Builders of 35 kV indoor switchgear cubicles need a three-phase vacuum circuit breaker that switches and protects feeders. It stands on the cubicle's floor frame. The operator works it from the aisle, at one end of the row of phases. It must reclose after a fault: once charged and closed, it stores an open-close-open sequence. With the supply dead, one person must still be able to charge, close and open it by hand. The cubicle's door linkage must be able to block closing.

The air is indoor air with some dust and condensation. The maker is a switchgear works with resin, sheet-metal and machine shops. Its resin press takes only one-piece cores, and it has no edge-finishing line for long sheets.

| Target or limit | Value |
|---|---|
| Volume | 1,000 a year |
| Works cost | 4,000 euros at most |
| Voltage | 40.5 kV; 95 kV for one minute; 185 kV impulse |
| Surface path to earth | 640 mm at least |
| Current | 1,250 A; 25 kA broken, and carried for 4 s; 63 kA peak |
| Heat at 1,250 A | 250 W at most |
| Life | 10,000 operations |
| Recharging | 10 s at most, from 220 V AC or DC |
| Hand force at the handle's end | 250 N at most |
| Length x depth x height | 1,400 x 360 x 950 mm at most |
| Mass | 175 kg at most |

Given by the cubicle:
- Phases are 300 mm apart. All terminals face one long side, 465 and 805 mm above the mounting face.
- Conductors are round, with a 56 mm seat and a central M18 bolt. They are at most 70 mm across, insulated as far as the breaker needs.
- Six M12 bolts stand in two rows 170 mm apart, at -390, 130 and 570 mm from the middle phase.

## Design

**What the contacts demand**

1. *Gap and force.* I open the contacts 18 mm, which puts about 10 kV on each millimetre at 185 kV. At 63 kA peak the current tries to blow them apart with roughly 10⁻⁷ x 63,000² x ln(34/0.9) = 1.4 kN, taking a contact spot of 0.9 mm radius. Each pole gets a spring of 150 N/mm: 2.0 kN at touch, and 2.6 kN after 4 mm of overtravel. The stroke is therefore 22 mm.

2. *Energy.* Closing has to load two sets of springs:
   - contact springs: 3 x 2.3 kN x 4 mm = 28 J
   - four opening springs, 440 to 1,170 N over 20 mm: 64 J

   That makes 92 J before friction and speed. A nested closing pair of 1.26 to 4.47 kN over 50 mm stores 143 J.

**Insulating phases that stand only 300 mm apart**

3. *Embedded poles.* Open interrupters with bare 56 mm terminals would leave 300 - 56 = 244 mm of air between phases. About 300 mm is usual at this voltage. I cast each interrupter into an epoxy pole and sink its terminals 58 mm into hollow sleeves. The air path becomes 222 + 2 x 59 = 340 mm. The conductors must be insulated into the sleeves.

4. *Outer ribs.* Below the lower sleeve there are 305 mm of height. Twelve ribs, 15 mm proud, add about 260 mm of surface.

5. *Inner sheds.* The cavity round the pull rod needs sheds too, but a one-piece core cannot leave undercuts. The cavity is cast as a plain cone. A silicone liner with 14 sheds is then poured onto it.

6. *Shrinkage.* Epoxy and alumina shrink differently, so 2.5 mm of silicone lies between them.

7. *Heat.* The copper arms are 36 mm thick, 1,018 mm² each. The flexible link has two loops of 34 x 6 mm, which carry 3.1 A/mm².

**Where the mechanism can stand**

8. *At the end of the row.* The mechanism cabinet is 137 mm deep and 380 mm high.
   - Behind the poles, the depth would be 264 + 137 = 401 mm, over the 360 allowed.
   - Under them, with its panel still upright, the height would be 380 + 749 = 1,129 mm, over 950.
   - At the end it fits, and it faces the operator.

9. *Springs, not a magnet.* A magnetic actuator has fewer parts. It needs stored electricity to close, though, and the brief wants closing by hand with the supply dead.

**Moving three poles in step**

10. *A pull link with bell cranks.* A 30 mm torsion shaft along the row would twist enough to put the last pole about 0.6 mm behind the first. Two link flats of 24 x 5 mm in tension stretch less than 0.1 mm between those poles. Each crank has a slot that lies level when closed, so the contact force has no side thrust.

11. *Forces at the lever.* Closed, each crank needs 2.6 kN x 41 mm = 107 N m, or 3.2 kN in the link. With the opening springs the link pulls 3 x 3.2 + 4 x 1.17 = 14.3 kN. On the 41 mm effective arm that is 590 N m. The trip latch holds it at 112 mm radius with 5.3 kN.

**Recharging while closed**

12. *A cam that lets go.* The cam lifts the main lever onto its latch, then runs clear. The motor can recharge while the breaker stays closed, which gives open-close-open.

13. *Gearing.* Gears of 17:67 turn the shaft 188 degrees in (188/360) x (67/17) / 16 rpm = 7.7 s. Four missing gear teeth free the pinion once the springs are charged. The handle works the same pinion through a ratchet. With the supply dead, 17 strokes charge the springs, and two buttons close and open the breaker.

14. *Energy left over.* Closing leaves 143 - 92 = 51 J over. Friction takes some of it, while worn contacts or strong springs leave more, so I reckon with 35 to 59 J. The crank's web presses them into an oil damper through a finger. A flywheel on the pinion steadies the stroke. A second damper brakes opening.

15. *Blocking.* The door linkage lifts a rod that blocks the closing shaft and opens the closing coil's circuit.

**Structure within the cost and the mass**

16. *Cut and folded steel.* At 1,000 a year, laser-cut plates need no casting patterns and change cheaply. Two 5 mm mechanism plates stand on four tie rods. The base is a 3 mm lipped channel with ribs under the poles. In 8 mm plate it would gain about 16 kg, most of the mass in hand.

17. *Hard only where it rolls or slides.* Shafts, cam, gear and latches are case-hardened 16MnCr5. Most brackets and levers stay structural steel.

**How the pieces are made**

- Poles and pull rods: pressure gelation round their metal inserts. One pole mould serves all three phases. It parts in the plane of the sleeves, so that the ribs come free.
- Stems, terminals, bosses and spring guides: turned, with bores and seats cut in one holding where they must run true.
- Cam and finger: milled from blocks, hardened, then ground in the bore. The latches are hardened too, and their working faces are ground from the bore.
- Frame, levers and link: laser cut. Holes that carry pins are reamed afterwards.
- Fascia, grip and buttons: moulded ABS with draft. Both buttons share a mould.
- Bought: gear motor, coils, switches, dampers, needle bearings, track rollers, terminal strip and fasteners.

**Order of assembly**

1. Braze the interrupter, mould its cushion, add terminals and inserts, cast the pole and pour the liner.
2. Fit flexible link, pull rod with contact spring, and rod guide.
3. Weld and coat base and cabinet. Bolt on poles and brackets, then pin cranks and link.
4. Build the mechanism between its plates on the bench. Wire its auxiliary switch before the far plate goes on.
5. Bolt on the cabinet and slide the mechanism in. Pass the main shaft through, pin the coupler to the link from below, fit the opening damper and hook on the opening springs.
6. Wire the rest, set overtravel and dampers, test, and close the cover.

**Check against the brief**

| Target | Verdict |
|---|---|
| Volume | not shown: 3,000 poles and liners a year need cycle times for the mould and the liner's core |
| Cost | not costed; cut plates, shared moulds and bought drives serve it, but the parts must be priced against 4,000 euros |
| 95 and 185 kV | to be tested; 340 mm of air between phases |
| Surface path 640 mm | estimated 710 mm at the shortest; to be measured |
| 25 kA broken and for 4 s, 63 kA peak | to be tested |
| Heat 250 W | estimated 3 x 1,250² x 40 µΩ = 188 W; to be tested |
| 10,000 operations | to be tested |
| Recharging 10 s | met by calculation, 7.7 s at the motor's rated speed; rectified 220 V AC averages 198 V, so about 7.7 x 220/198 = 8.6 s, to be timed under load |
| Hand force 250 N | met by calculation: about 23 N m for the closing springs and 1 N m for the handle's own spring, at 130 mm, is 185 N. Low on the grip it would be more |
| Size | met, 1,246 x 322 x 859 of 1,400 x 360 x 950 mm, with the lifting lug; about 1,355 mm long while the handle is pumped down |
| Mass 175 kg | estimated 155 kg; to be weighed |
| Cubicle interfaces | met: phases 300 mm apart, terminals at 110 + 355 = 465 and 110 + 695 = 805 mm, 56 mm faces with M18, 74 mm sleeves for 70 mm conductors, M12 holes in the given places |
| Dust and condensation | not shown; insulation and blackened steel need a damp test, and steel that rusts in it needs zinc flake, which does not embrittle springs and hardened parts, or grease where it rolls or slides |

Weak spots that stay open:
- The charged closing spring stands 146 - 16.25 x 8 = 16 mm short of solid, at about 800 MPa. There is no room for more coils. Its fatigue life must be worked out before release.
- If the breaker closes onto a standing trip command, the roller crosses the cam's 4 mm nose with 12 kN, at about 3,100 MPa. The hardened case must be checked for that, or the nose made rounder.
- The trip latch must settle before the lever lands. That needs buffer rubber with 15% rebound at most, and the timing is still to be tested.
- The liner needs a segmented core that is taken out piece by piece. This is unproven and not costed. It needs a trial pour and a price first.
- The long sheets need their edges brushed by hand, work that the shop does not have today. The maker has yet to say who will do it.

design.py (build123d, millimetres) builds the pieces and their assembly, and ends with product, the parts list, where each made piece names the folder of its shop programs. Its other words: bodies: what moves as one, the first standing still; joins: how the copies of a body hold; joints: a tree, each at 0 in the pose drawn; stops: copies that meet at the end of a range; loops: pins that close a linkage; couples: gears, screws, belts and cables; followers: pushed along until they touch; springs: their two ends; cables: drawn only; order: each copy with the way it comes from, and how far; show: about six seconds of the product at work; stands: false if it is held, hung or bolted down; mounted: what a wall, door or bench holds; carries: the load of its use; yearly: how many are made in a year; spec: the ratings, loads, sizes and flows of such a product; drives: what moves each axis; harnesses: wires and cables with their ends, holds and runs, cut to length; fills: oil, gas, sand, potting or vacuum in a vessel, not drawn. Part 1 of 7:

FILE: design.py
"""40.5 kV, 1250 A, 25 kA indoor side-mounted vacuum circuit breaker; it stands open, its closing spring discharged."""

import functools
import math

from build123d import *


def polar(radius, angle):
    return Vector(radius * math.cos(math.radians(angle)), radius * math.sin(math.radians(angle)))


def heading(way):
    return math.degrees(math.atan2(way.Y, way.X))


def swung(point, angle):
    return Vector(point).rotate(Axis.Z, angle)


def acos(ratio):
    return math.degrees(math.acos(ratio))


def beside(a, ra, b, rb, share, radius, hand):
    """Centre of a pin that touches the left (1) or right (-1) edge of the arm from a to b."""
    normal = polar(1, heading(b - a) + hand * acos((ra - rb) / (b - a).length))
    return a + (b - a) * share + normal * (ra + (rb - ra) * share + radius)


# A Vector of two numbers is a place (x, z) in side view; angles run from +x toward +z.
O = Vector(0, 0)
PLAY, PRESS, END_PLAY = 0.04, 0.05, 0.2
DOWEL_FIT = 0.02  # holes for hard dowels and drawn cups are so much under
RACE_FIT = 0.01  # shafts that needles and clutch rollers run on are so much under: h6
BRAZE = 0.08  # a brazed spigot is so much under its socket
EDGE, RELIEF_R, CENTRE_D = 0.5, 0.5, 4  # the usual chamfer; grinding reliefs; centre holes
COARSE = {3: (0.5, 2.5), 4: (0.7, 3.3), 5: (0.8, 4.2), 6: (1, 5), 8: (1.25, 6.8), 12: (1.75, 10.2), 16: (2, 14), 18: (2.5, 15.5)}  # ISO 261: pitch, core drill
CLEAR = {3: 3.4, 4: 4.5, 5: 5.5, 6: 6.6, 8: 9, 10: 11, 12: 13.5}
COARSE_M3 = 3.6  # the wide clearance hole of ISO 273
CIRCLIPS = {8: (7.6, 0.8, 3.2), 10: (9.6, 1, 3.3), 12: (11.5, 1, 3.3), 15: (14.3, 1, 3.6), 20: (19, 1.2, 4), 25: (23.9, 1.2, 4.4)}  # DIN 471: groove, thickness, lug
CLINCH = {3: (4.2, 0.9, 6.3, 1.5), 4: (5.4, 0.9, 7.9, 2), 5: (6.4, 0.9, 8.7, 2), 6: (8.7, 0.9, 11, 4), 8: (10.5, 2.2, 12.7, 5.5)}  # self-clinching nuts: shank and body, across and long
E_CLIPS = {4: (9, 0.7), 6: (12, 0.7)}  # DIN 6799, by groove: outside, thickness

# Base
POLE_PITCH = 300
POLES = (-POLE_PITCH, 0, POLE_PITCH)
BASE_X0, BASE_X1, BASE_W, BASE_H = -410, 600, 210, 110
SHEET, BASE_LIP, BASE_FLANGE_T = 3, 35, 10
WINDOW_L, WINDOW_H, WINDOW_Z, WINDOW_R = 160, 55, 67.5, 6
SMALL_WINDOW_X, SMALL_WINDOW_L = 515, 50
MOUNT_X, MOUNT_Y, MOUNT_D = (-390, 130, 570), 85, 14  # M12 into the cubicle's frame
SEAT_RIB_X, SEAT_RIB_H, SEAT_RIB_T = 89, 25, 6  # across the channel on both sides of each pole
LIFT_LUG_L, LIFT_LUG_H, LIFT_LUG_R, LIFT_LUG_T = 18, 80, 18, 6
ROD_HOLE_D = 60
EARTH, EARTH_PAD, EARTH_NECK, EARTH_THREAD = Vector(460, 55), 5, 2.5, 28  # stud M12 on the far wall
ANCHORS, ANCHOR_BOLT_X, ANCHOR_BOLT_Z = (-104, POLE_PITCH - 104), 16, 28
ANCHOR_L, ANCHOR_H, ANCHOR_T, ANCHOR_EYE_X, ANCHOR_EYE_D, ANCHOR_SINK_D, ANCHOR_SCREW_Y = 54, 38, 5, 15, 9, 12, 57

# Pole; heights from the top of the base
FOOT_W, FOOT_H, FOOT_R, FOOT_GAP = 182, 40, 14, 1
WAIST_D, WAIST_TOP, HEAD_D, HEAD_TOP = 178, 427, 146, 707
RIB_PITCH, RIB_ROOT, RIB_TIP_R = 20, 10, 2.5
LOWER_RIBS, LOWER_RIB_D, LOWER_RIB_Z = 12, 208, 60
UPPER_RIBS, UPPER_RIB_D, UPPER_RIB_Z = 10, 177, 445
TERMINAL_Z = (355, 695)
DOME_D, SLEEVE_D, SLEEVE_L, SLEEVE_BLEND = 108, 100, 160, 4
SLEEVE_MOUTH, SLEEVE_BORE, SLEEVE_FLOOR = 78, 74, 100  # the terminals lie deep in their sleeves: 340 of air between phases
CAVITY_D, CAVITY_STEP_D, CAVITY_STEP, CAVITY_TOP_D, CAVITY_H = 152, 140, 262, 119, 327.5
LINER_Z, LINER_T, LINER_BORE, LINER_SHEDS, LINER_SHED_Z = 36, 2.5, 110, 14, 44  # inner sheds: 720 of creepage to earth
INSERTS = [(x, y) for y in (-62, 62) for x in (-70, 70)]
INSERT_D, INSERT_H, INSERT_THREAD = 22, 34, 23
ARM_D, ARM_Y0, ARM_FACE_D, ARM_HEAD_L, ARM_FACE, ARM_THREAD = 36, 24, 56, 30, SLEEVE_FLOOR + 2, 28  # terminal face 56 with M18
LOWER_HUB_D, LOWER_HUB_Z, LOWER_HUB_BORE, LOWER_HUB_THREAD = 98, (327, 383), 37, 21
UPPER_HUB_D, UPPER_HUB_Z, HUB_WELL_D, HUB_WELL_DEPTH = 76, (669, 721), 30, 17

# Vacuum interrupter
GAP, WIPE_ROOM = 18, 6
BOTTLE_Z, CAP_T, CAP_H, CAP_HOLE, CAP_BEND = 386, 1.5, 8, 36, 4.5
CERAMIC_D, CERAMIC_BORE, CERAMIC_L = 110, 96, 130
RING_Z = BOTTLE_Z + CAP_H + CERAMIC_L
BOTTLE_TOP = RING_Z + CAP_T + CERAMIC_L + CAP_H
CAP_LINE = [(CAP_HOLE / 2, CAP_T / 2), (41, CAP_T / 2), (47, CAP_H - CAP_T / 2), (CERAMIC_D / 2, CAP_H - CAP_T / 2)]
SHIELD_D, SHIELD_Z, SHIELD_L, SHIELD_MOUTH, SHIELD_BEND = 88, 482, 98, 74, 4
SHIELD_R = (SHIELD_D - BRAZE - CAP_T) / 2
SHIELD_STEP, SHIELD_RAMP = 2, (52.4, 55.4)  # the shoulder that sits on the centre ring's collar
SHIELD_LINE = [(SHIELD_MOUTH / 2, CAP_T / 2), (SHIELD_R, CAP_T / 2), (SHIELD_R, SHIELD_RAMP[0]), (SHIELD_R + SHIELD_STEP, SHIELD_RAMP[1]), (SHIELD_R + SHIELD_STEP, SHIELD_L - 12), (SHIELD_R - 4, SHIELD_L)]
RING_BEND, RING_LINE = 3, [((SHIELD_D + CAP_T) / 2, 9.5), ((SHIELD_D + CAP_T) / 2, CAP_T / 2), (CERAMIC_D / 2, CAP_T / 2)]
END_SHIELD_T, END_SHIELD_BEND, END_SHIELD_LINE = 1, 4, [(32, 0.5), (41, 0.5), (41, 22)]
BELLOWS_SHIELD_R, BELLOWS_SHIELD_L = 34.5, 24
CONTACT_D, DISC_T, CUP_H, CUP_FLOOR, CUP_BORE, REGISTER = 68, 5, 26, 8, 50, 1
CUP_SLOTS, CUP_SLOT_W, CUP_SLOT_ANGLE, CUP_SLOT_FLOOR, CUP_SLOT_Z = 6, 2, 18, 10, 20  # each runs 115 degrees round the wall: 4 mT per kA in the gap
CUP_TRIM_Y, CUP_TRIM_W, CUP_TRIM_DEPTH = 14.5, 5, 1.3  # a cut along each slot's mouth ends the finger in a land 1 high
DISC_SLIT_W, DISC_SLIT_FROM, DISC_SLIT_ANGLE = 2, 16, 38  # over the slots' mouths
SUPPORT_D, SUPPORT_BORE, SUPPORT_VENT, GETTER_R = 28, 22, 4, 31
FIXED_FACE = 540
MOVING_FACE = FIXED_FACE - GAP
BELLOWS_D, BELLOWS_BORE, BELLOWS_L, BELLOWS_FREE = 58, 42, 57, 70
BELLOWS_TOP = BOTTLE_Z + CAP_T + BELLOWS_L
STEM_D, STEM_FLAT, STEM_END, SPIGOT_D, SPIGOT_L, STEM_FLANGE_D, STEM_THREAD = 30, 13.5, 287, 20, 6, 56, 26
STEM_FLAT_L, STEM_NECK_L, MOVING_STEM_L = BOTTLE_Z + 26 - STEM_END, BELLOWS_TOP + CAP_T - STEM_END, MOVING_FACE - DISC_T - CUP_H - STEM_END
FIXED_NECK_L, FIXED_STEM_L = (z - FIXED_FACE - DISC_T - CUP_H for z in (BOTTLE_TOP, UPPER_HUB_Z[0]))
GUIDE_FLANGE_T, GUIDE_NOSE, GUIDE_PLAY = BOTTLE_Z - LOWER_HUB_Z[1], 22, 0.1
GUIDE_DOWELS, GUIDE_DOWEL_D, GUIDE_PILOT_D, GUIDE_DOWEL_DEPTH = [(x, 0) for x in (-23.5, 23.5)], 4, 3.8, 7.5  # they key the guide to the lower hub
GUIDE_GATE_FLAT = STEM_FLANGE_D / 2 - 0.8  # from the axis: the gate's vestige stays inside the flange's circle
CUSHION_T = 2.5

# Flexible link, pull rod and contact spring
FLEX_T, FLEX_W, FLEX_REACH, FLEX_R = 6, 34, 47, 16.5  # closed, the loops reach 52.5, and their corners clear the resin by 4.5
FLEX_SCREWS = [(x, y) for x in (-27, 27) for y in (-14, 14)]
ROD_Z, ROD_D, ROD_SHED_D, ROD_SHEDS, ROD_SHED_PITCH, ROD_SHED_Z, ROD_SHED_ROOT, ROD_SHED_R = (54, 267), 44, 84, 11, 16, 99, 5, 1.75  # 760 of creepage
BELL_D, BELL_WALL, BELL_LIP, BELL_ROOF, BELL_TOP = 77, 5, 10, 75, 85  # it hangs over the rod guide's neck: 325 of air to earth, or more
SOCKET_D, SOCKET_DEPTH, SOCKET_PROUD, SOCKET_THREAD, SOCKET_GRIP = 27, 33, 1, 20, 16
STUD_FLATS, STUD_COLLAR, STUD_THREAD = 24, 10, 33
SEAT_Z, SEAT_T, SEAT_D, SEAT_FLATS, PILOT_D, PILOT_L = 44, 6, 44, 41, 27, 12
CONTACT_SPRING = dict(wire=7, outer=42, length=54, coils=3.75, free=67.5)  # 150 N/mm: 2000 N at touch, 2600 N closed
SHANK_D, CUP_D, CUP_FLATS, CUP_BELOW, CUP_FLANGE_T, CAN_D, CAN_BORE, CAN_L = 20, 32, 26, 12, 4, 49, 43, 36
ROD_THREAD = ROD_Z[0] - SOCKET_PROUD + SOCKET_GRIP - SEAT_Z + PILOT_L  # it sets the overtravel in half turns, 3 each way
ROD_KEY, ROD_KEY_DEPTH, JAM_L, JAM_THREAD, JAM_TIP = 8, 70, 25, 20, 6.8
JAM_Z = ROD_Z[0] - SOCKET_PROUD + SOCKET_THREAD + 3 * COARSE[16][0] + 0.3 * (COARSE[16][1] - JAM_TIP) - JAM_L  # its tip bears in the socket's drill point
TRAY_D, TRAY_SEAT_D, TRAY_T, TRAY_RIM_D, TRAY_RIM_H, NECK_H, NECK_LAND = 158, 159.5, 3, 146, 30, 70, 17  # the rod guide

# Cranks and link
PIN_D, CAM_PIN_D, SMALL_PIN_D = 12, 15, 8
CRANK = Vector(-41, 84)  # pivot, from the pole's axis
CRANK_SWING, CRANK_ARM, CRANK_ANGLE, CHEEK_T, CHEEK_Y = 30, 42, -82, 6, 13.5
ROD_PIN = Vector(0, CRANK.Y + CRANK.X * math.tan(math.radians(CRANK_SWING / 2)))
STROKE = 2 * (CRANK.Y - ROD_PIN.Y)
CUP_SEAT, ROD_SHOULDER = (BASE_H + SEAT_Z - drop - ROD_PIN.Y for drop in (CONTACT_SPRING["length"], PILOT_L))  # above the pin
SLOT_D = PIN_D + 0.2
ROD_SLOT = (-0.5, WIPE_ROOM - 0.1)
CRANK_SLOT = [swung(Vector(reach - CRANK.X, STROKE / 2), -CRANK_SWING) for reach in (-2, 1)]  # level when closed, so that the contact force has no side thrust
CRANK_HUB_D, BUSH_D = 20, 14
LINK_PIN = CRANK + polar(CRANK_ARM, CRANK_ANGLE)
LINK_H, LINK_T, LINK_Y = 24, 5, 8
LINK_RISE = 5.5  # of its last span, which lies in line with the coupler when the breaker is closed
BRACKET_T, BRACKET_Y, BRACKET_L, BRACKET_W, BRACKET_Z = 5, 27, 168, 50, 68
OPENING_SPRING, OPENING_Y, OPENING_Z = dict(wire=6.5, outer=34, length=217, coils=24, free=205), 34, 17.5  # two pairs; each 36 N/mm: 440 N open, 1170 N closed, 760 MPa in the hooks
HOOK_NECK_D, HOOK_NECK_W = 9, 7
OPENING_HOOKS = [Vector(x + ANCHOR_EYE_X + (ANCHOR_EYE_D - OPENING_SPRING["wire"]) / 2 - 0.05, OPENING_Z) for x in ANCHORS]
OPENING_PINS = [p + Vector(OPENING_SPRING["length"] - (OPENING_SPRING["wire"] + HOOK_NECK_D) / 2, 0) for p in OPENING_HOOKS]

# Cabinet
CAB_BACK, CAB_FRONT, CAB_W, CAB_H = 644, 779, 300, 380
GUSSET_Z = (118, 158)
CAB_IN = CAB_W / 2 - SHEET
LIFT_HOLE, LIFT_HOLE_D = Vector(664, 312), 18
LIFT_PAD_W, LIFT_PAD_H, LIFT_PAD_T = 21, 30, 10  # behind the lifting holes
SIDE_HOLES = [(643, 51, 5), (643, 39, 5), (657, 144, 3.5), (668, 144, 3.5)]  # for the cubicle's interlock fittings
MOTOR_SCREWS = [Vector(x, z) for x in (682, 764) for z in (18, 69)]
COVER_T, COVER_LAP, COVER_LAP_H, COVER_SCREW_Y, COVER_SCREW_Z = 2, 12, 355, 133, 12
ROOF_SCREWS = [(CAB_FRONT - 11, y) for y in (-125, 125)]
SHAFT_BOSS_D, SHAFT_BOSS_T, SHAFT_BOSS_SEAT, SHAFT_END = 43, 2.5, 29, 9
SHAFT_BOSS_BORE, SHAFT_BOSS_NOSE, SHAFT_BOSS_BARB = 26, 7, 0.4
FASCIA_W, FASCIA_H, FASCIA_DEPTH, FASCIA_WALL, FASCIA_R, FASCIA_Z = 242, 352, 12, 2.5, 4, CAB_H / 2
FASCIA_X, FASCIA_LAND = CAB_FRONT + COVER_T, 2
FASCIA_SCREWS = [(y, z) for y in (-105, 105) for z in (24, 356)]
FLAG_Y, POSITION_Z, CHARGE_Z, COUNTER_Z, FLAG_X = -79, 290, 222, 145, 787
SIGHT_W, SIGHT_H, COUNTER_SIGHT_H, PANE_LAP, PANE_T = 24, 16, 10, 4, 1
BUTTON_Y, BUTTON_Z, BUTTON_W, BUTTON_H, BUTTON_DEPTH, BUTTON_TRAVEL = 21, 292, 25, 28, 10, 7.5
BUTTON_X, BUTTON_SEAT, BUTTON_CROWN, BUTTON_CROWN_R = FASCIA_X + FASCIA_DEPTH + 3, 7, 0.5, 80
HANDLE_Y, SLOT_W, SLOT_Z, SLOT_DEPTH = 65, 24, (47, 254), 21
WELL_WALL, LEVER_GATE, GRIP_GATE = 2, (11, 58), (17.5, 99, 246)  # the well's floor keeps fingers from the gears: widths and heights of its opening

# Roof
STRIP_X, STRIP_W, STRIP_H, STRIP_WAYS, STRIP_PITCH, STRIP_SCREW_Y = 730, 20, 21, 36, 7.5, 140
CARRIER_H, CARRIER_L, CARRIER_T = 10, 290, 1.5
CARRIER_SCREWS = [(748, -39), (748, 12)]
ROCKER, ROCKER_D, ROCKER_Y, ROCKER_CRANK, ROCKER_BEND = Vector(694, 415), 6, (-108, 143), 30, 9
LUG_Y, LUG_W, LUG_T, LUG_SCREW_Y = 103, 24, 2, 70
BRACKET_SCREWS = [(ROCKER.X, s * LUG_SCREW_Y) for s in (-1, 1)]
COLLAR_D, COLLAR_L = 14, 8
ROCKER_DROOP = 8  # of its crank
FORK_PIN_D, FORK_PIN_ANGLE = 2, 45
COLLAR_Y = (LUG_T / 2 + END_PLAY + COLLAR_L / 2 - LUG_Y, LUG_Y - LUG_T / 2 - END_PLAY - COLLAR_L / 2, 128)
LOCK_X, LOCK_Y, LOCK_TOP, LOCK_D, FORK_Y = 710, 33, 438, 5, 22.5
LOCK_LIFT, LOCK_BUSH_H, LOCK_THREAD, LOCK_PIN_D = 10, 10, 32, 3
FORK_SLOT = [Vector(LOCK_X - ROCKER.X + u, 0) for u in (-0.5, 3.5)]
GROMMETS, GROMMET_HOLE = [(665, y) for y in (-75, -12, 50)], 14

# Mechanism frame
PLATE_T, LEFT, RIGHT = 5, -47, 77.5  # y of the plates' inner faces
LEFT_OUT, RIGHT_OUT = LEFT - PLATE_T, RIGHT + PLATE_T
PLATE_FRONT, PLATE_Z, FLANGE_L, FLANGE_HOLE = 770, (10, 364), 34, 24
FLANGE_Y = (LEFT - FLANGE_HOLE, RIGHT_OUT - FLANGE_HOLE)
FLANGE_BOLT_Z, TOP_BOLT_Z, CABINET_BOLT_Y = (24, 88), 342, 28
TIE_D, TIE_SPIGOT_D, TIE_SPIGOT_L, TIE_THREAD, LARGE_BUSH_D = 16, 12, 4, 18, 23
BEARINGS = {25: (32, 38, 42), 20: (26, 32, 36)}  # needle bearings HK2516, HK2010: outside, the boss's seat, its flange
BEARING_W, BOSS_L = {25: 16, 20: 10}, {25: 18, 20: 12}
LEFT_BOSS = LEFT_OUT + BOSS_L[25]
MAIN_BEARING, MAIN_BEARING_W, MAIN_BOSS_L = (32, 40, 44), 20, 22  # full complement HN2520, centred on its plate: 17 kN of 59 kN static
MAIN_PROUD = (MAIN_BEARING_W - PLATE_T) / 2
MAIN_BOSS_Y = (LEFT_OUT - MAIN_PROUD, RIGHT_OUT + MAIN_PROUD)
MAIN_HUB_Y = (MAIN_BOSS_Y[0] + MAIN_BOSS_L + END_PLAY, MAIN_BOSS_Y[1] - MAIN_BOSS_L - END_PLAY)
BOARD_Y, BOARD_Z, BOARD_W, BOARD_H, BOARD_T, STANDOFF_L = -108, 219, 64, 92, 1.6, 10
BOARD_HOLES = [(u, v) for u in (-27, 27) for v in (-41, 41)]
BOARD_INPUT_V, BOARD_OUTPUT_V = 35, -33
CIRCUITS = ("MOTOR", "CLOSE", "TRIP")
BOARD_INPUTS = [f"{circuit}_{lead}" for circuit in CIRCUITS for lead in "PM"]
BOARD_OUTPUTS = ["MOTOR_P", "MOTOR_M", "MOTOR_A", "CLOSE_OUT", "PUMP", "CLOSE_M", "CLOSE_COIL", "CLOSE_FREE", "TRIP_P", "TRIP_M"]
RECTIFIER_Y, RECTIFIER_Z = -97, (283, 313, 343)  # a bridge for each circuit, on the back wall
RECTIFIER_W, RECTIFIER_T, RECTIFIER_H, RECTIFIER_HOLE, TAB_W, TAB_T = 28.6, 11.2, 23.5, 5.3, 6.3, 0.8
RECTIFIER_TABS = dict(zip("LPNM", (Vector(u, v) * 8.3 for u, v in ((-1, 1), (1, 1), (1, -1), (-1, -1)))))

# Main shaft and lever
MAIN, SHAFT_D, HUB_D, SMALL_HUB_D = Vector(658, 100), 25, 34, 32
FLUTES, FLUTE_D, FLUTE_CIRCLE = 6, 8, 26
MAIN_ARM, MAIN_ANGLE, COUPLER_L, COUPLER_T, MAIN_BOSS_R, MAIN_PIN_Y = 42, -104, 137, 15, 24, 45
MAIN_PIN = MAIN + polar(MAIN_ARM, MAIN_ANGLE)
LINK_END = Vector(MAIN_PIN.X - math.sqrt(COUPLER_L**2 - (MAIN_PIN.Y - LINK_PIN.Y - LINK_RISE) ** 2), LINK_PIN.Y + LINK_RISE)


def main_turn(crank_turn):
    """How far the main shaft turns for a turn of the pole cranks."""
    reach = LINK_END + polar(CRANK_ARM, CRANK_ANGLE + crank_turn) - polar(CRANK_ARM, CRANK_ANGLE) - MAIN
    return heading(reach) + acos((MAIN_ARM**2 + reach.length**2 - COUPLER_L**2) / (2 * MAIN_ARM * reach.length)) - MAIN_ANGLE


MAIN_SWING, OVERLIFT = main_turn(CRANK_SWING), 0.8  # the cam lifts 1.6 mm past the latched place, so that the latch can drop in
ROD_PIN_END = Vector(-CRANK.X, GAP + WIPE_ROOM - STROKE / 2)
MAIN_END = main_turn(CRANK_SWING + heading(ROD_PIN_END) + acos(STROKE / 2 / ROD_PIN_END.length) - 90)
CAM_ROLLER, CAM_ROLLER_D, CAM_ROLLER_W, CAM_EYE_R, MAIN_CHEEK_Y = polar(51, 53), 35, 19, 15, 9.7  # 12 kN
LATCH_ROLLER, LATCH_ROLLER_D, LATCH_ROLLER_W = polar(112, 56), 24, 15  # 5.3 kN
DAMPER_NOSE, DAMPER_NOSE_R, DAMPER_Y, DAMPER_Z, DAMPER_STROKE, LEVER_T = polar(80, MAIN_ANGLE), 14, -28, 22, 18, 10  # it takes 55 J in the last 11 of the gap
DAMPER_X = MAIN.X + DAMPER_NOSE.X - DAMPER_NOSE_R - 12.5
TIE_RODS = [MAIN + beside(O, MAIN_BOSS_R, DAMPER_NOSE, DAMPER_NOSE_R, 0.25, TIE_D / 2, -1), Vector(707, 22), Vector(735, 351)]  # the first is the opening stop

# Charging train
CAM = Vector(722, 133)
MODULE, PINION_TEETH, GEAR_TEETH, GAP_TEETH, GAP_W, BACKLASH, MESH_ANGLE = 1.5, 17, 67, 4, 6, 0.1, -72
GEAR_RATIO = GEAR_TEETH / PINION_TEETH
PINION = CAM + polar(MODULE * (PINION_TEETH + GEAR_TEETH) / 2, MESH_ANGLE)
GEAR_Y, PINION_Y, PINION_SHAFT_D, CAM_T = (24, 38), (22, 40), 20, 14
TIP_BEVEL = 25  # of the pinion's teeth
CAM_HUB_Y, GEAR_HUB_D = (-12, 18), 40  # cam and gear stand hub to hub between two circlips
HUB_L = GEAR_Y[0] - CAM_HUB_Y[1]
CAM_KEY_W, CAM_KEY_H, CAM_KEY_L, CAM_KEY_DEPTH, CAM_KEYWAY_DEPTH, CAM_KEY_ANGLE = 8, 7, 25, 4, 3.3, 240  # two keys DIN 6885 B, end to end under the lobe: 135 MPa at 150 N m
CHARGED, CAM_FALL, CAM_DROP, LET_DOWN = 188, 310, 328, 1.1  # turns of the charging shaft; between the last two the cam lowers the main lever onto its latch
CAM_LAW = [(189, 0), (193, 0.5), (230, 1), (240, 1), (262, 0.2), (286, 0.17), (298, 0)]  # turn, share of the steepest rise: it follows the spring's torque, and is flat once the contacts touch
CAM_RISE = (CAM_LAW[0][0], CAM_LAW[-1][0])
CAM_NOSE_R, CAM_NOSE = 4, 334  # in a close on a standing trip the roller goes over the nose with 12 kN: 3100 MPa
GEAR_PHASE = MESH_ANGLE - CHARGED + 180 / GEAR_TEETH
PINION_PHASE = MESH_ANGLE + 180 + 180 / PINION_TEETH - (GEAR_PHASE - MESH_ANGLE) * GEAR_RATIO
ENTRY_ANGLE = GEAR_PHASE - 180 * GAP_TEETH / GEAR_TEETH  # the sprung tooth that ends the gap; its sizes run out along that ray, and ahead of it
ENTRY_PIVOT, ENTRY_TOE, ENTRY_TOE_R, ENTRY_HUB_R, ENTRY_BACK, ENTRY_SWING = Vector(34.5, -14.5), Vector(40, 6), 0.8, 6.5, -1.6, 12
ENTRY_T, ENTRY_WEB, ENTRY_PAD_D, ENTRY_PIN_D, ENTRY_SEAT_D, ENTRY_WELL, ENTRY_WELL_D = 10, 6, 12, 8, 7, Vector(27, 3.2), 4.5
ENTRY_FLOOR = (ENTRY_PIVOT + swung(ENTRY_TOE + Vector(1, -1) * ENTRY_TOE_R - ENTRY_PIVOT, ENTRY_SWING)).X - ENTRY_TOE_R
ENTRY_THROAT, ENTRY_THROAT_R = Vector(41.2, 0), 4.8  # of its pocket
ENTRY_Y, ENTRY_SPRING_Y = GEAR_Y[1] - ENTRY_WEB, GEAR_Y[0] + 4.5
ENTRY_SPRING = dict(wire=0.5, outer=4, length=ENTRY_TOE.X - ENTRY_WELL.X, coils=11, free=15.5)  # 3 to 8 N
FLYWHEEL_D, FLYWHEEL_BORE, FLYWHEEL_Y = 89, 46, (LEFT_BOSS + 1, -9)  # it holds the closing speed under 1 m/s, and gives the trip latch time to drop in
FLYWHEEL_T, FLYWHEEL_L = (FLYWHEEL_Y[1] - y for y in (FLYWHEEL_Y[0], LEFT_OUT + BOSS_L[20] + END_PLAY))
FLYWHEEL_STEP_D, FLYWHEEL_STEP = 76, 4.5  # the cam's hub passes here
KEY_W, KEY_L, KEY_DEPTH, KEYWAY_DEPTH, KEY_Y = 6, 25, 3.5, 2.8, -25  # parallel key DIN 6885 A
SPRING_POST, SPRING_POST_D, THROW, CRANK_T, SPRING_Y = Vector(692, 344), 20, 25, 10, 119
EYE_D, EYE_W, EYE_SEAT, EYE_FLANGE_T, GUIDE_D, GUIDE_L, GUIDE_DEPTH = 36, 15, 21, 5, 14, 132, 122
GUIDE_SLEEVE_D, SPRING_STEP_D, SPRING_STEP = 19, 33.5, 4
EYE_Y = (SPRING_Y - EYE_W / 2 - END_PLAY, SPRING_Y + EYE_W / 2 + END_PLAY)
DEAD_CENTRE = heading(CAM - SPRING_POST)
SPRING_PIN = CAM + polar(THROW, DEAD_CENTRE)
CLOSING_SPRING = dict(wire=8, outer=50, length=(SPRING_POST - SPRING_PIN).length - 2 * EYE_SEAT, coils=14.25, free=222)  # right hand, 40 N/mm; both springs have ground ends, and are shot peened
INNER_SPRING = dict(wire=5.5, outer=32, length=CLOSING_SPRING["length"] - 2 * SPRING_STEP, coils=20.25, free=197.5)  # left hand, 25 N/mm; matched to 2%, the pair gives 1260 to 4470 N: 143 J
CRANK_Y, CRANK_COLLAR_D, SHAFT_TURN = RIGHT_OUT + END_PLAY + CRANK_T, 26, DEAD_CENTRE - 90
RATCHET_TEETH, RATCHET_R, RATCHET_ROOT, PAWL_Y, PAWL_T = 24, 22, 19, 59.5, 8
RATCHET_PIN_Y, STUD_TAIL_D = 45.5, 7
PAWL_R, PAWL_REACH, PAWL_TAIL, PAWL_BORE, HOLD_PAWL, HOLD_STUD_D = 33, 45, 13, 10, 180, 14
BACK_TRAVEL, PAWL_LIFT = 4, 2.3  # at rest the drive pawl lies so far behind its tooth, lifted by the next; it needs 1 degree to drop in
DRIVE_PAWL = HOLD_PAWL + 8 * 360 / RATCHET_TEETH + BACK_TRAVEL
CLUTCH_Y, CLUTCH_W, COUPLING_L, MOTOR_SHAFT_D, MOTOR_PIN_Y = LEFT_OUT - 1, 16, 33, 12, -79
COUPLING_SLOT = CLUTCH_W + 1.5
MOTOR_PLATE_T, GEARBOX_R, GEARBOX_T, MOTOR_D, MOTOR_L, MOTOR_DROP = 6, 33, 53, 54, 122, 28
MOTOR_HOLES = [polar(24, a) for a in (30, 150, 270)]

# Closing damper: the crank's web is a cam that presses it through a finger. It takes the 35 to 59 J that closing leaves over, at under 5 kN,
# and is set so that the shaft comes to rest 5 to 20 degrees past the spring's slack dead centre, with 1.5 J at most
FINGER, FINGER_STUD_D, FINGER_BUSH_D, FINGER_T = Vector(691, 86), 15, 17, 20
FINGER_NECK, FINGER_KNEE, FINGER_HEEL, FINGER_HEEL_R, FINGER_CROWN, FINGER_CROWN_R = Vector(12, 2), Vector(32, -2), Vector(45, -2.5), 5.5, Vector(47, -11), 20
WEB_LAW, FINGER_RATE = [(280, 0), (288, 1), (366, 1), (398, -1), (476, -1), (484, 0)], 0.2  # turn, share of that rate in degrees a degree
FINGER_Y = (RIGHT_OUT + END_PLAY, RIGHT_OUT + END_PLAY + FINGER_T)
BRAKE, BRAKE_Y, BRAKE_L, BRAKE_HEAD = FINGER + FINGER_HEEL - Vector(0, FINGER_HEEL_R), 96, 70, 6  # the damper's button, its body, and how far the button stands out
CLAMP_Z, CLAMP_T, CLAMP_R, CLAMP_SCREW_X, CLAMP_SLIT, BRAKE_HOLE_D = 33, 12, 15, 18, 2, 24

# Handle
HANDLE_HUB_R, HANDLE_ELBOW, HANDLE_LEAN, HANDLE_L, HANDLE_R = 17, polar(34, 44), 80, 138, 6
GRIP_W, GRIP_FROM, GRIP_PINS = 16, 14, (26, 70)
GRIP_SHUT_OFF = 4  # its open end leans so much, as cavity and core shut on each other there
HANDLE_STOP_D, STOP_FOOT_D, STOP_FOOT_L, STOP_D, STOP_L, STOP_THREAD = 14, 12, 18, 8, 54, 9  # posts, screwed to the plates
HANDLE_STOP = PINION + beside(O, HANDLE_HUB_R, HANDLE_ELBOW, HANDLE_R, 0.7, HANDLE_STOP_D / 2, 1)
GATE_GUARD, GUARD_T, GATE_GUARD_H, GATE_GUARD_FOOT, GATE_SCREWS = Vector(771, 176), 2, 74, 21, [Vector(-13, z) for z in (5.5, 15.5)]  # behind the handle's opening

# Small springs on necked pins DIN 1469
POST_D, POST_NECK, RETURN_SPAN, LATCH_SPAN = 4, 2.8, 31, 49
RETURN_SPRING = dict(wire=0.8, outer=8, length=RETURN_SPAN + POST_NECK + 0.8, coils=14, free=25)  # 8 N
LATCH_SPRING = dict(wire=1.4, outer=10, length=LATCH_SPAN + POST_NECK + 1.4, coils=15, free=37)  # 66 N
PAWL_ANCHOR = polar(PAWL_R + PAWL_TAIL, 2 * acos(RETURN_SPAN / 2 / (PAWL_R + PAWL_TAIL)) - 180)
HANDLE_SWING = DRIVE_PAWL + heading(PAWL_ANCHOR) - HOLD_PAWL - acos((HANDLE_HUB_R - HANDLE_R) / PAWL_ANCHOR.length) + acos((HANDLE_HUB_R + HOLD_STUD_D / 2) / PAWL_R)

# Latches and releases
LATCH, LATCH_PIN_D, LATCH_T, LATCH_HUB_R, CLOSING_LATCH_Y = Vector(755, 210), 20, 8, 16, GEAR_Y[1] + 6
LATCH_SPARE = 0.6  # each latch falls so much past its half shaft, which can then turn back
TRIP_SWING, TRIP_FLING, TRIP_FACE = 10, 2, 2  # the face leans, so that the roller throws the freed latch out
TRIP_KNEE, TRIP_POST = Vector(3, 58), Vector(-35, 3)
STOP_ROLLER, STOP_ROLLER_D, CLOSING_FACE = polar(36, 20), 19, 73  # as it lies on the closing latch
STOP_STUD_D, STOP_SHANK, STOP_STUD, STOP_NUT_WELL = 8, 10, 20, 20  # track roller KRV19: its stud, the plain part, all of it, and room for a socket on its nut
CLOSING_NECK, CLOSING_POST = Vector(-2.6, 47), Vector(5, -30)
HALF_D, HALF_JOURNAL, HALF_FLAT, HALF_BITE, HALF_BODY = 14, 12, 5, 18, (LEFT + 1 + END_PLAY, RIGHT - 1 - END_PLAY)
TAIL_GAP, TAIL_RAMP = 0.7, 0.9  # a tail ends so far short of its shaft's axis, and is sloped, so that it turns the shaft aside on its way back
RELEASE_ARM, RELEASE_EAR, RELEASE_TAB, RELEASE_T, RELEASE_SWING = 24, 16, 11, 2, 20
RELEASE_FACE, TRIP_EAR_Y, CLOSING_EAR_Y = HALF_FLAT + RELEASE_T, LEFT + 6.5, RIGHT - 6.5
TRIP_SHAFT, CLOSING_SHAFT = Vector(742, BUTTON_Z + RELEASE_ARM), Vector(742, BUTTON_Z - RELEASE_ARM)
TRIP_NOTCH = (0, heading(LATCH - TRIP_SHAFT) + HALF_BITE, TRIP_EAR_Y)  # its y, the way it faces, the y of the plate's ear
CLOSING_NOTCH = (CLOSING_LATCH_Y, heading(LATCH - CLOSING_SHAFT) - HALF_BITE, CLOSING_EAR_Y)
TRIP_TOUCH = MAIN + swung(LATCH_ROLLER, MAIN_SWING) + polar(LATCH_ROLLER_D / 2, TRIP_FACE) - LATCH  # where the rollers bear, from the latch pin
CLOSING_TOUCH = CAM + STOP_ROLLER + polar(STOP_ROLLER_D / 2, CLOSING_FACE) - LATCH
STOP_BUFFER_D, STOP_BUFFER_L = 14, 12  # the trip latch sinks into it, and stays clear while its half shaft turns back
TRIP_STOP = LATCH + swung(beside(O, 9, TRIP_KNEE, 6, 0.5, STOP_BUFFER_D / 2, 1), LATCH_SPARE)
TRIP_PLATE_STOP = TRIP_SHAFT + swung(Vector(-RELEASE_ARM + 6, POST_D / 2 - HALF_FLAT), -RELEASE_SWING)
CLOSING_STOP = LATCH + swung(beside(O, 9, CLOSING_NECK, 3, 0.7, STOP_D / 2, -1), -LATCH_SPARE)
TRIP_BROW, BUFFER_D, BUFFER_L = TRIP_TOUCH + polar(8, TRIP_FACE + 90), 25, 16
TIE_RODS += [LATCH + swung(beside(TRIP_BROW, 0, Vector(0, LATCH_HUB_R), 0, 0.04, BUFFER_D / 2, 1), -TRIP_SWING - TRIP_FLING)]  # its buffer catches the thrown-out trip latch
COIL_W, COIL_T, COIL_L, COIL_PIN, COIL_STROKE, COIL_HOLES = 26, 30, 48, 14, 7.5, (10, 38)
COIL_X, TRIP_COIL_Y, CLOSING_COIL_Y = TRIP_SHAFT.X - RELEASE_ARM, LEFT + COIL_T / 2, RIGHT - COIL_T / 2
TRIP_COIL_Z, CLOSING_COIL_Z = TRIP_SHAFT.Y - RELEASE_FACE - COIL_PIN, CLOSING_SHAFT.Y + RELEASE_FACE + COIL_PIN
TRIP_COIL_SCREWS = [Vector(COIL_X, TRIP_COIL_Z - h) for h in COIL_HOLES]
CLOSING_COIL_SCREWS = [Vector(COIL_X, CLOSING_COIL_Z + h) for h in COIL_HOLES]
BUSH_X, BUSH_L, BRIDGE_T, BRIDGE_H = BUTTON_X - BUTTON_DEPTH - BUTTON_TRAVEL, 16, 3, 24
BRIDGE_X = BUSH_X - 1.5
BUTTON_SPRING = dict(wire=1, outer=18, length=BUTTON_X - 2 - BRIDGE_X, coils=4.5, free=28)  # 5 to 9 N
BRIDGE_SCREWS = [Vector(762, BUTTON_Z + z) for z in (-6, 6)]
STEM_X = TRIP_SHAFT.X + RELEASE_TAB
LOCK_COLLAR_D, LOCK_COLLAR_Z = 18, CLOSING_SHAFT.Y + HALF_FLAT - LOCK_LIFT  # 2 clear of the auxiliary switch, 10 under the closing plate
LOCK_TIP = LOCK_COLLAR_Z - 27 - ROCKER.Y
SPACER_D, SPACER_BORE = 25, 20.5
LATCH_SPACERS = [(LEFT, -LATCH_T / 2), (LATCH_T / 2, CLOSING_LATCH_Y - LATCH_T / 2), (CLOSING_LATCH_Y + LATCH_T / 2, RIGHT)]


def strung(post, angle, span, y):
    """A small spring: its moving post, its fixed post and its plane."""
    return post, post + polar(span, angle), y


DRIVE_PAWL_SPRING = (PINION + polar(PAWL_R, DRIVE_PAWL) + polar(PAWL_TAIL, DRIVE_PAWL + PAWL_LIFT), PINION + swung(PAWL_ANCHOR, DRIVE_PAWL), 47)
HOLD_PAWL_SPRING = (PINION + polar(PAWL_R + PAWL_TAIL, HOLD_PAWL), PINION + swung(PAWL_ANCHOR, HOLD_PAWL), 65)
TRIP_SHAFT_SPRING = strung(TRIP_SHAFT + Vector(RELEASE_EAR, 1 - RELEASE_FACE), 90, RETURN_SPAN, TRIP_EAR_Y)
CLOSING_SHAFT_SPRING = strung(CLOSING_SHAFT + Vector(RELEASE_EAR + 0.75, RELEASE_FACE - 1.2), -115, RETURN_SPAN, CLOSING_EAR_Y)
TRIP_LATCH_SPRING = strung(LATCH + swung(TRIP_POST, -TRIP_SWING), -85, LATCH_SPAN, -24.5)
CLOSING_LATCH_SPRING = strung(LATCH + swung(CLOSING_POST, -LATCH_SPARE), 175, LATCH_SPAN, CLOSING_LATCH_Y + 13.5)

# Signals
AUX, AUX_W, AUX_L, AUX_SHAFT_D = Vector(680, 292), 44, 90, 8
AUX_HOLES = [Vector(-15, 15), Vector(15, -15)]
SIGNAL_ARM, SIGNAL_Y, SIGNAL_PIN_D = polar(35, -14), -66, 6
SIGNAL_LEVER_Y = SIGNAL_Y - SHEET - END_PLAY
SIGNAL_PLAY = 0.8  # along the pins: link and levers keep the thickness of their stock, which scatters by 0.6 in all
FLAG_SCREWS, FLAG_T = [Vector(x, POSITION_Z) for x in (732, 744)], 1.5
COUNTER, COUNTER_POST, COUNTER_HOLES = Vector(774, COUNTER_Z), Vector(738, COUNTER_Z - 5), [Vector(-12, -8), Vector(-12, 8)]
CHARGE_PIVOT, CHARGE_Y, CHARGE_T = Vector(666, 215), -56, 2
SIGNAL_CAM_R, SIGNAL_LIFT, SIGNAL_NOSE_R, SIGNAL_DWELL, FEELER_ANGLE, FEELER_R = 17, 13.4, 2, 60, 45, 5
SWITCH, SWITCH_T, SWITCH_PAD_T, SWITCH_PLUNGER, SWITCH_TAB_Z = Vector(751, 246), 10.3, 5, Vector(6.3, 10.75), 226
SWITCH_HOLES = [Vector(-11.1, 5.15), Vector(11.1, -5.15)]  # microswitch V3
SWITCH_SETTING = Vector(0, 1)  # each way, in slots; the switches are set to trip 2 to 3 degrees past dead centre

# Interlocks of the closing release
BLOCK, BLOCK_SWING, BLOCK_FLAT, BLOCK_END = Vector(716, 272), 14, 2, CHARGE_Y - CHARGE_T - 1  # the close block's pivot; the flat on the closing shaft's end
BLOCK_TAIL, BLOCK_TAIL_R = Vector(-19, -12), 4
BLOCK_PIN = BLOCK + beside(O, 6, BLOCK_TAIL, BLOCK_TAIL_R, 0.8, POST_D / 2, -1)  # in the signal link
BLOCK_SPRING = strung(BLOCK + Vector(8, 19), 10, RETURN_SPAN, CHARGE_Y - CHARGE_T - 1.5)
LOCK_PRESS, LOCK_SPACER_L = 1.8, 40  # the lowered interlock rod stands on its switch
LOCK_SWITCH, LOCK_SWITCH_Y = Vector(LOCK_X + SWITCH_PLUNGER.X, ROCKER.Y + LOCK_TIP + LOCK_PRESS - SWITCH_PLUNGER.Y), RIGHT - LOCK_SPACER_L - SWITCH_T
LOCK_SCREWS = [LOCK_SWITCH + Vector(-p.X, p.Y) for p in SWITCH_HOLES]

# Wiring
STRIP_WAY_Y, STRIP_ENTRY_Z = [(k + 0.5 - STRIP_WAYS / 2) * STRIP_PITCH for k in range(STRIP_WAYS)], 9
SWITCH_TABS = {"COM": Vector(11, -11.5), "NC": Vector(22, 4.5), "NO": Vector(22, -1.5)}  # their tips
DECK_DEPTHS, DECK_ENTRIES = [14 + 10 * k for k in range(8)], {"1": -16, "2": -10, "3": -4, "4": 2}  # of each deck, 1-2 is NC and 3-4 NO
COIL_TABS = [Vector(7, COIL_T / 2 + 9, z) for z in (-6, -14)]  # their tips
MOTOR_LEADS = Vector(-46, MOTOR_D / 2 + 2 - MOTOR_DROP, -MOTOR_D / 2 - 2)
PLATE_GROMMET, PLATE_GROMMET_HOLE = Vector(720, 334), 13
BOND_Y, BOND_Z = -120, 335  # stud M5 for the control circuit's earth
TIE_MOUNTS, TIE_MOUNT_H = [Vector(700, 135), Vector(704, 220), Vector(720, 290), Vector(698, 332), Vector(698, 292)], 4.5

UP = (Align.CENTER, Align.CENTER, Align.MIN)
DOWN = (Align.CENTER, Align.CENTER, Align.MAX)
CUT = Mode.SUBTRACT


# ---------------------------------------------------------------- features, added to the open sketch or part


def outline(*points, mode=Mode.ADD):
    Polygon(*[(Vector(p).X, Vector(p).Y) for p in points], align=None, mode=mode)


def patch(x0, x1, y0, y1, radius=0, mode=Mode.ADD):
    with Locations(((x0 + x1) / 2, (y0 + y1) / 2)):
        if radius:
            RectangleRounded(abs(x1 - x0), abs(y1 - y0), radius, mode=mode)
        else:
            Rectangle(abs(x1 - x0), abs(y1 - y0), mode=mode)


def holes(d, *places):
    with Locations(*places):
        Circle(d / 2, mode=CUT)


def arm(*eyes):
    """A lever's outline through round eyes (centre, radius), joined by their tangents."""
    for (a, ra), (b, rb) in zip(eyes, eyes[1:]):
        way, spread = heading(b - a), acos((ra - rb) / (b - a).length)
        a1, a2, b1, b2 = (p + polar(r, way + s * spread) for p, r in ((a, ra), (b, rb)) for s in (1, -1))
        add(Face(Wire([Edge.make_line(a2, b2), Edge.make_three_point_arc(b2, b + polar(rb, way), b1), Edge.make_line(b1, a1), Edge.make_three_point_arc(a1, a - polar(ra, way), a2)])))


def folded(thickness, radius, *points):
    """The section of a sheet bent along this middle line, with that inner radius."""
    with BuildSketch(mode=Mode.PRIVATE) as section:
        with BuildLine():
            FilletPolyline(*points, radius=radius + thickness / 2)
        trace(line_width=thickness)
    add(section.sketch)


def blend(sketch, radius):
    """Rounds the inside corners of a flat piece's outline."""
    face = sketch.faces()[0]
    corners = [v for v in face.outer_wire().vertices() if sum(face.is_inside(Vector(v) + polar(0.05, 7 + 15 * k)) for k in range(24)) > 13]
    fillet(corners, radius)


def corners(sketch, *points):
    return [sketch.vertices().sort_by_distance(Vector(p))[0] for p in points]


def rounds(*steps, at=(0, 0), mode=Mode.ADD):
    """Diameters along z: (d, from, to)."""
    for d, z0, z1 in steps:
        with Locations((Vector(at).X, Vector(at).Y, (z0 + z1) / 2)):
            Cylinder(d / 2, abs(z1 - z0), mode=mode)


def journals(*steps, mode=Mode.ADD):
    """Diameters of a cross shaft: (d, from y, to y); its z runs along -y."""
    rounds(*[(d, -y0, -y1) for d, y0, y1 in steps], mode=mode)


def block(x0, x1, y0, y1, z0, z1, mode=Mode.ADD):
    with Locations(((x0 + x1) / 2, (y0 + y1) / 2, (z0 + z1) / 2)):
        Box(abs(x1 - x0), abs(y1 - y0), abs(z1 - z0), mode=mode)


def drill(d, way, depth, *places):
    for place in places:
        add(Solid.make_cylinder(d / 2, depth, Plane(origin=place, z_dir=way)), mode=CUT)


def cross_hole(d, z, angle=0, reach=20):
    drill(d, polar(1, angle), 2 * reach, polar(-reach, angle) + Vector(0, 0, z))


def groove(floor_d, z0, z1, depth=4):
    plane = Plane.XY.offset(min(z0, z1))
    add(Solid.make_cylinder(floor_d / 2 + depth, abs(z1 - z0), plane) - Solid.make_cylinder(floor_d / 2, abs(z1 - z0), plane), mode=CUT)


def circlip_groove(d, z, way):
    floor_d, thickness, _ = CIRCLIPS[d]
    groove(floor_d, z, z + way * (thickness + 0.1))


def relief(d, shoulder, way):
    """A round undercut beside a shoulder, for the grinding wheel to run out in."""
    a, b, out = Vector(d / 2, 0, shoulder), Vector(d / 2, 0, shoulder + 2 * way * RELIEF_R), Vector(RELIEF_R, 0)
    section = Wire([Edge.make_three_point_arc(a, (a + b) / 2 - out, b), *Wire.make_polygon([b, b + out, a + out, a], close=False).edges()])
    add(Solid.revolve(Face(section), 360, Axis.Z), mode=CUT)


def face_relief(d, shoulder, way):
    """A round groove in a shoulder at the foot of its spigot, where a fillet would keep the other piece off."""
    a, b, deep = Vector(d / 2, 0, shoulder), Vector(d / 2 + 2 * RELIEF_R, 0, shoulder), Vector(0, 0, way * RELIEF_R)
    add(Solid.revolve(Face(Wire([Edge.make_three_point_arc(a, (a + b) / 2 + deep, b), Edge.make_line(b, a)])), 360, Axis.Z), mode=CUT)


def level(part, z):
    """The edges that lie in that plane."""
    return part.edges().filter_by(lambda e: abs(e.bounding_box().min.Z - z) + abs(e.bounding_box().max.Z - z) < 0.01)


def centres(part):
    """Centre holes at both ends of a shaft that is ground between them."""
    box = part.part.bounding_box()
    with Locations(Location((0, 0, box.min.Z)), Location((0, 0, box.max.Z), (180, 0, 0))):
        Cone(CENTRE_D / 2, 0, CENTRE_D / 2, align=UP, mode=CUT)


def lead_in(part, size, ends=(0, -1)):
    """Chamfers the outer rim at the ends of a turned piece."""
    levels = part.edges().filter_by(GeomType.CIRCLE).group_by(Axis.Z)
    chamfer([levels[k].sort_by(SortBy.RADIUS)[-1] for k in ends], size)


def rims(part, *circles):
    """The round edges (d, z) of a turned piece."""
    return [e for e in part.edges().filter_by(GeomType.CIRCLE) for d, z in circles if abs(2 * e.radius - d) < 0.15 and (e.arc_center - Vector(0, 0, z)).length < 0.01]


def bored(part, d, z0, z1, size=EDGE):
    """A bore along z with a lead-in at each mouth."""
    rounds((d, z0, z1), mode=CUT)
    chamfer(rims(part, (d, z0), (d, z1)), size)


def tapped(d, way, depth, *places):
    """Blind threads: a countersunk mouth, and a core hole three pitches deeper that ends in the drill's point."""
    pitch, core = COARSE[d]
    floor = depth + 3 * pitch
    half = [(0, 0), (d / 2 + EDGE, 0), (d / 2, EDGE), (d / 2, depth), (core / 2, depth), (core / 2, floor), (0, floor + 0.3 * core)]
    room = Solid.revolve(Face(Wire.make_polygon([(r, 0, z) for r, z in half])), 360, Axis.Z)
    for place in places:
        add(Plane(origin=place, z_dir=way) * room, mode=CUT)


def threaded(part, d, shoulder, length, neck=None):
    """A thread up from a shoulder, with its relief and its chamfer."""
    pitch, core = COARSE[d]
    start = shoulder + (neck or 2 * pitch)
    rounds((core - 0.3 * pitch, shoulder, start), (d, start, shoulder + length))
    chamfer(rims(part, (d, shoulder + length)), 0.75 * pitch)


def two_flats(across, z0, z1):
    for s in (-1, 1):
        block(-across, across, s * across / 2, s * across, z0, z1, mode=CUT)


def slotted(width, a, b, mode=CUT):
    with Locations((Vector(a) + Vector(b)) / 2):
        SlotCenterToCenter((Vector(b) - Vector(a)).length, width, rotation=heading(Vector(b) - Vector(a)), mode=mode)

def ribs(count, first, pitch, core_d, tip_d, root=RIB_ROOT, tip_r=RIB_TIP_R):
    """Tapered sheds with round tips, on a half section."""
    for k in range(count):
        z = first + k * pitch
        arm((Vector(core_d / 2 - 6, z), root / 2 + 1), (Vector(tip_d / 2 - tip_r, z), tip_r))


def half_tooth(count, radius):
    """Half the angle that a tooth spans at that radius."""
    pitch_r = MODULE * count / 2
    base_r = pitch_r * math.cos(math.radians(20))
    roll = lambda r: math.degrees(math.sqrt((r / base_r) ** 2 - 1)) - acos(base_r / r)
    return 90 / count - math.degrees(BACKLASH / 2 / pitch_r) + roll(pitch_r) - roll(max(radius, base_r))


def teeth(count, phase):
    """Involute teeth of 20 degrees; the first one points along phase."""
    pitch_r = MODULE * count / 2
    base_r, root_r, tip_r = pitch_r * math.cos(math.radians(20)), pitch_r - 1.25 * MODULE, pitch_r + MODULE
    half = functools.partial(half_tooth, count)
    start = max(root_r, base_r)
    radii = [start + (tip_r - start) * s for s in (0, 0.15, 0.4, 0.7, 1)]
    middles, edges = [phase + 360 * k / count for k in range(count)], []
    for a, following in zip(middles, middles[1:] + [middles[0] + 360]):
        for s in (-1, 1):
            edges.append(Edge.make_spline([polar(r, a + s * half(r)) for r in radii]))
            if start > root_r:
                edges.append(Edge.make_line(polar(root_r, a + s * half(start)), polar(start, a + s * half(start))))
        edges.append(Edge.make_three_point_arc(polar(tip_r, a - half(tip_r)), polar(tip_r, a), polar(tip_r, a + half(tip_r))))
        edges.append(Edge.make_three_point_arc(polar(root_r, a + half(start)), polar(root_r, (a + following) / 2), polar(root_r, following - half(start))))
    add(Face(Wire(edges)))


def make_tube(outer, bore, length):
    with BuildPart() as tube:
        with BuildSketch():
            Circle(outer / 2)
            Circle(bore / 2, mode=CUT)
        extrude(amount=length)
    return tube.part


def make_sleeve(outer, bore, length, edge=0.3):
    with BuildPart() as sleeve:
        rounds((outer, 0, length))
        lead_in(sleeve, edge)
        bored(sleeve, bore, 0, length, edge)
    return sleeve.part


def make_compression_spring(wire, outer, length, **winding):
    return make_tube(outer, outer - 2 * wire, length)


def make_tension_spring(wire, outer, length, **winding):
    mean = outer - wire
    with BuildPart() as spring:
        rounds((outer, mean - wire, length - mean + wire))
        rounds((outer - 2 * wire, 0, length), mode=CUT)
        for crown, way in ((0, 1), (length, -1)):
            r = mean / 2 - 0.05
            with BuildLine(Plane.XZ) as hook:
                Line((r, crown + way * mean), (r, crown + way * r))
                ThreePointArc((r, crown + way * r), (0, crown), (-r, crown + way * r))
            with BuildSketch(Plane.XY.offset(crown + way * mean)):
                with Locations((r, 0)):
                    Circle(wire / 2)
            sweep(path=hook.wire())
        block(-outer, outer, -outer, outer, 0, length, mode=Mode.INTERSECT)
    return spring.part


def make_pin(d, grip):
    """A headed pin with a circlip groove; the shank points to -z."""
    with BuildPart() as pin:
        rounds((d + 4, 0, 2.5), (d - PLAY, 0, -grip - 3.5))
        lead_in(pin, 0.6)
        relief(d, 0, -1)
        circlip_groove(d, -grip, -1)
    return pin.part


# ---------------------------------------------------------------- pole


def cushion_section(sketch):
    edge, low, high = CERAMIC_D / 2 + CUSHION_T, LOWER_HUB_Z[1], BOTTLE_TOP + BOTTLE_Z - LOWER_HUB_Z[1]
    outline((0, low), (LOWER_HUB_D / 2, low), (edge, low + 7), (edge, high - 7), (LOWER_HUB_D / 2, high), (0, high))
    fillet(sketch.vertices().group_by(Axis.X)[-1], 4)


def upper_hub_section(sketch):
    patch(0, UPPER_HUB_D / 2, *UPPER_HUB_Z)
    fillet(corners(sketch, *[(UPPER_HUB_D / 2, z) for z in UPPER_HUB_Z]), 6)


def lower_hub_section(sketch):
    patch(0, LOWER_HUB_D / 2, *LOWER_HUB_Z)
    fillet(corners(sketch, *[(LOWER_HUB_D / 2, z) for z in LOWER_HUB_Z]), 3)


def terminal_arm_section(sketch):
    shank = (ARM_D - BRAZE) / 2
    patch(0, shank, ARM_Y0, ARM_FACE)
    patch(0, ARM_FACE_D / 2, ARM_FACE - ARM_HEAD_L, ARM_FACE)
    fillet(corners(sketch, (ARM_FACE_D / 2, ARM_FACE - ARM_HEAD_L), (shank, ARM_FACE - ARM_HEAD_L)), 4)


def cavity_section(sketch):
    """One solid core: the rod guide's seat, the liner's cone, and the chamber of the flexible link."""
    top = CAVITY_TOP_D / 2
    outline((0, 0), (TRAY_SEAT_D / 2 + END_PLAY, 0), (TRAY_SEAT_D / 2, TRAY_T), (CAVITY_D / 2, TRAY_T), (CAVITY_STEP_D / 2, CAVITY_STEP), (top + 1.5, CAVITY_STEP), (top, CAVITY_H), (0, CAVITY_H))
    fillet(corners(sketch, (CAVITY_STEP_D / 2, CAVITY_STEP)), 1.5)
    fillet(corners(sketch, (top, CAVITY_STEP), (top, CAVITY_H)), 5)


def cast_in(d, depth):
    """A knurled shank from z = 0, with a waist that the resin keys into and a round end."""
    with BuildPart(mode=Mode.PRIVATE) as shank:
        rounds((d, 0, depth))
        fillet(rims(shank, (d, depth)), 3)
        groove(d - 3, depth / 2, depth / 2 + math.copysign(6, depth))
    return shank.part
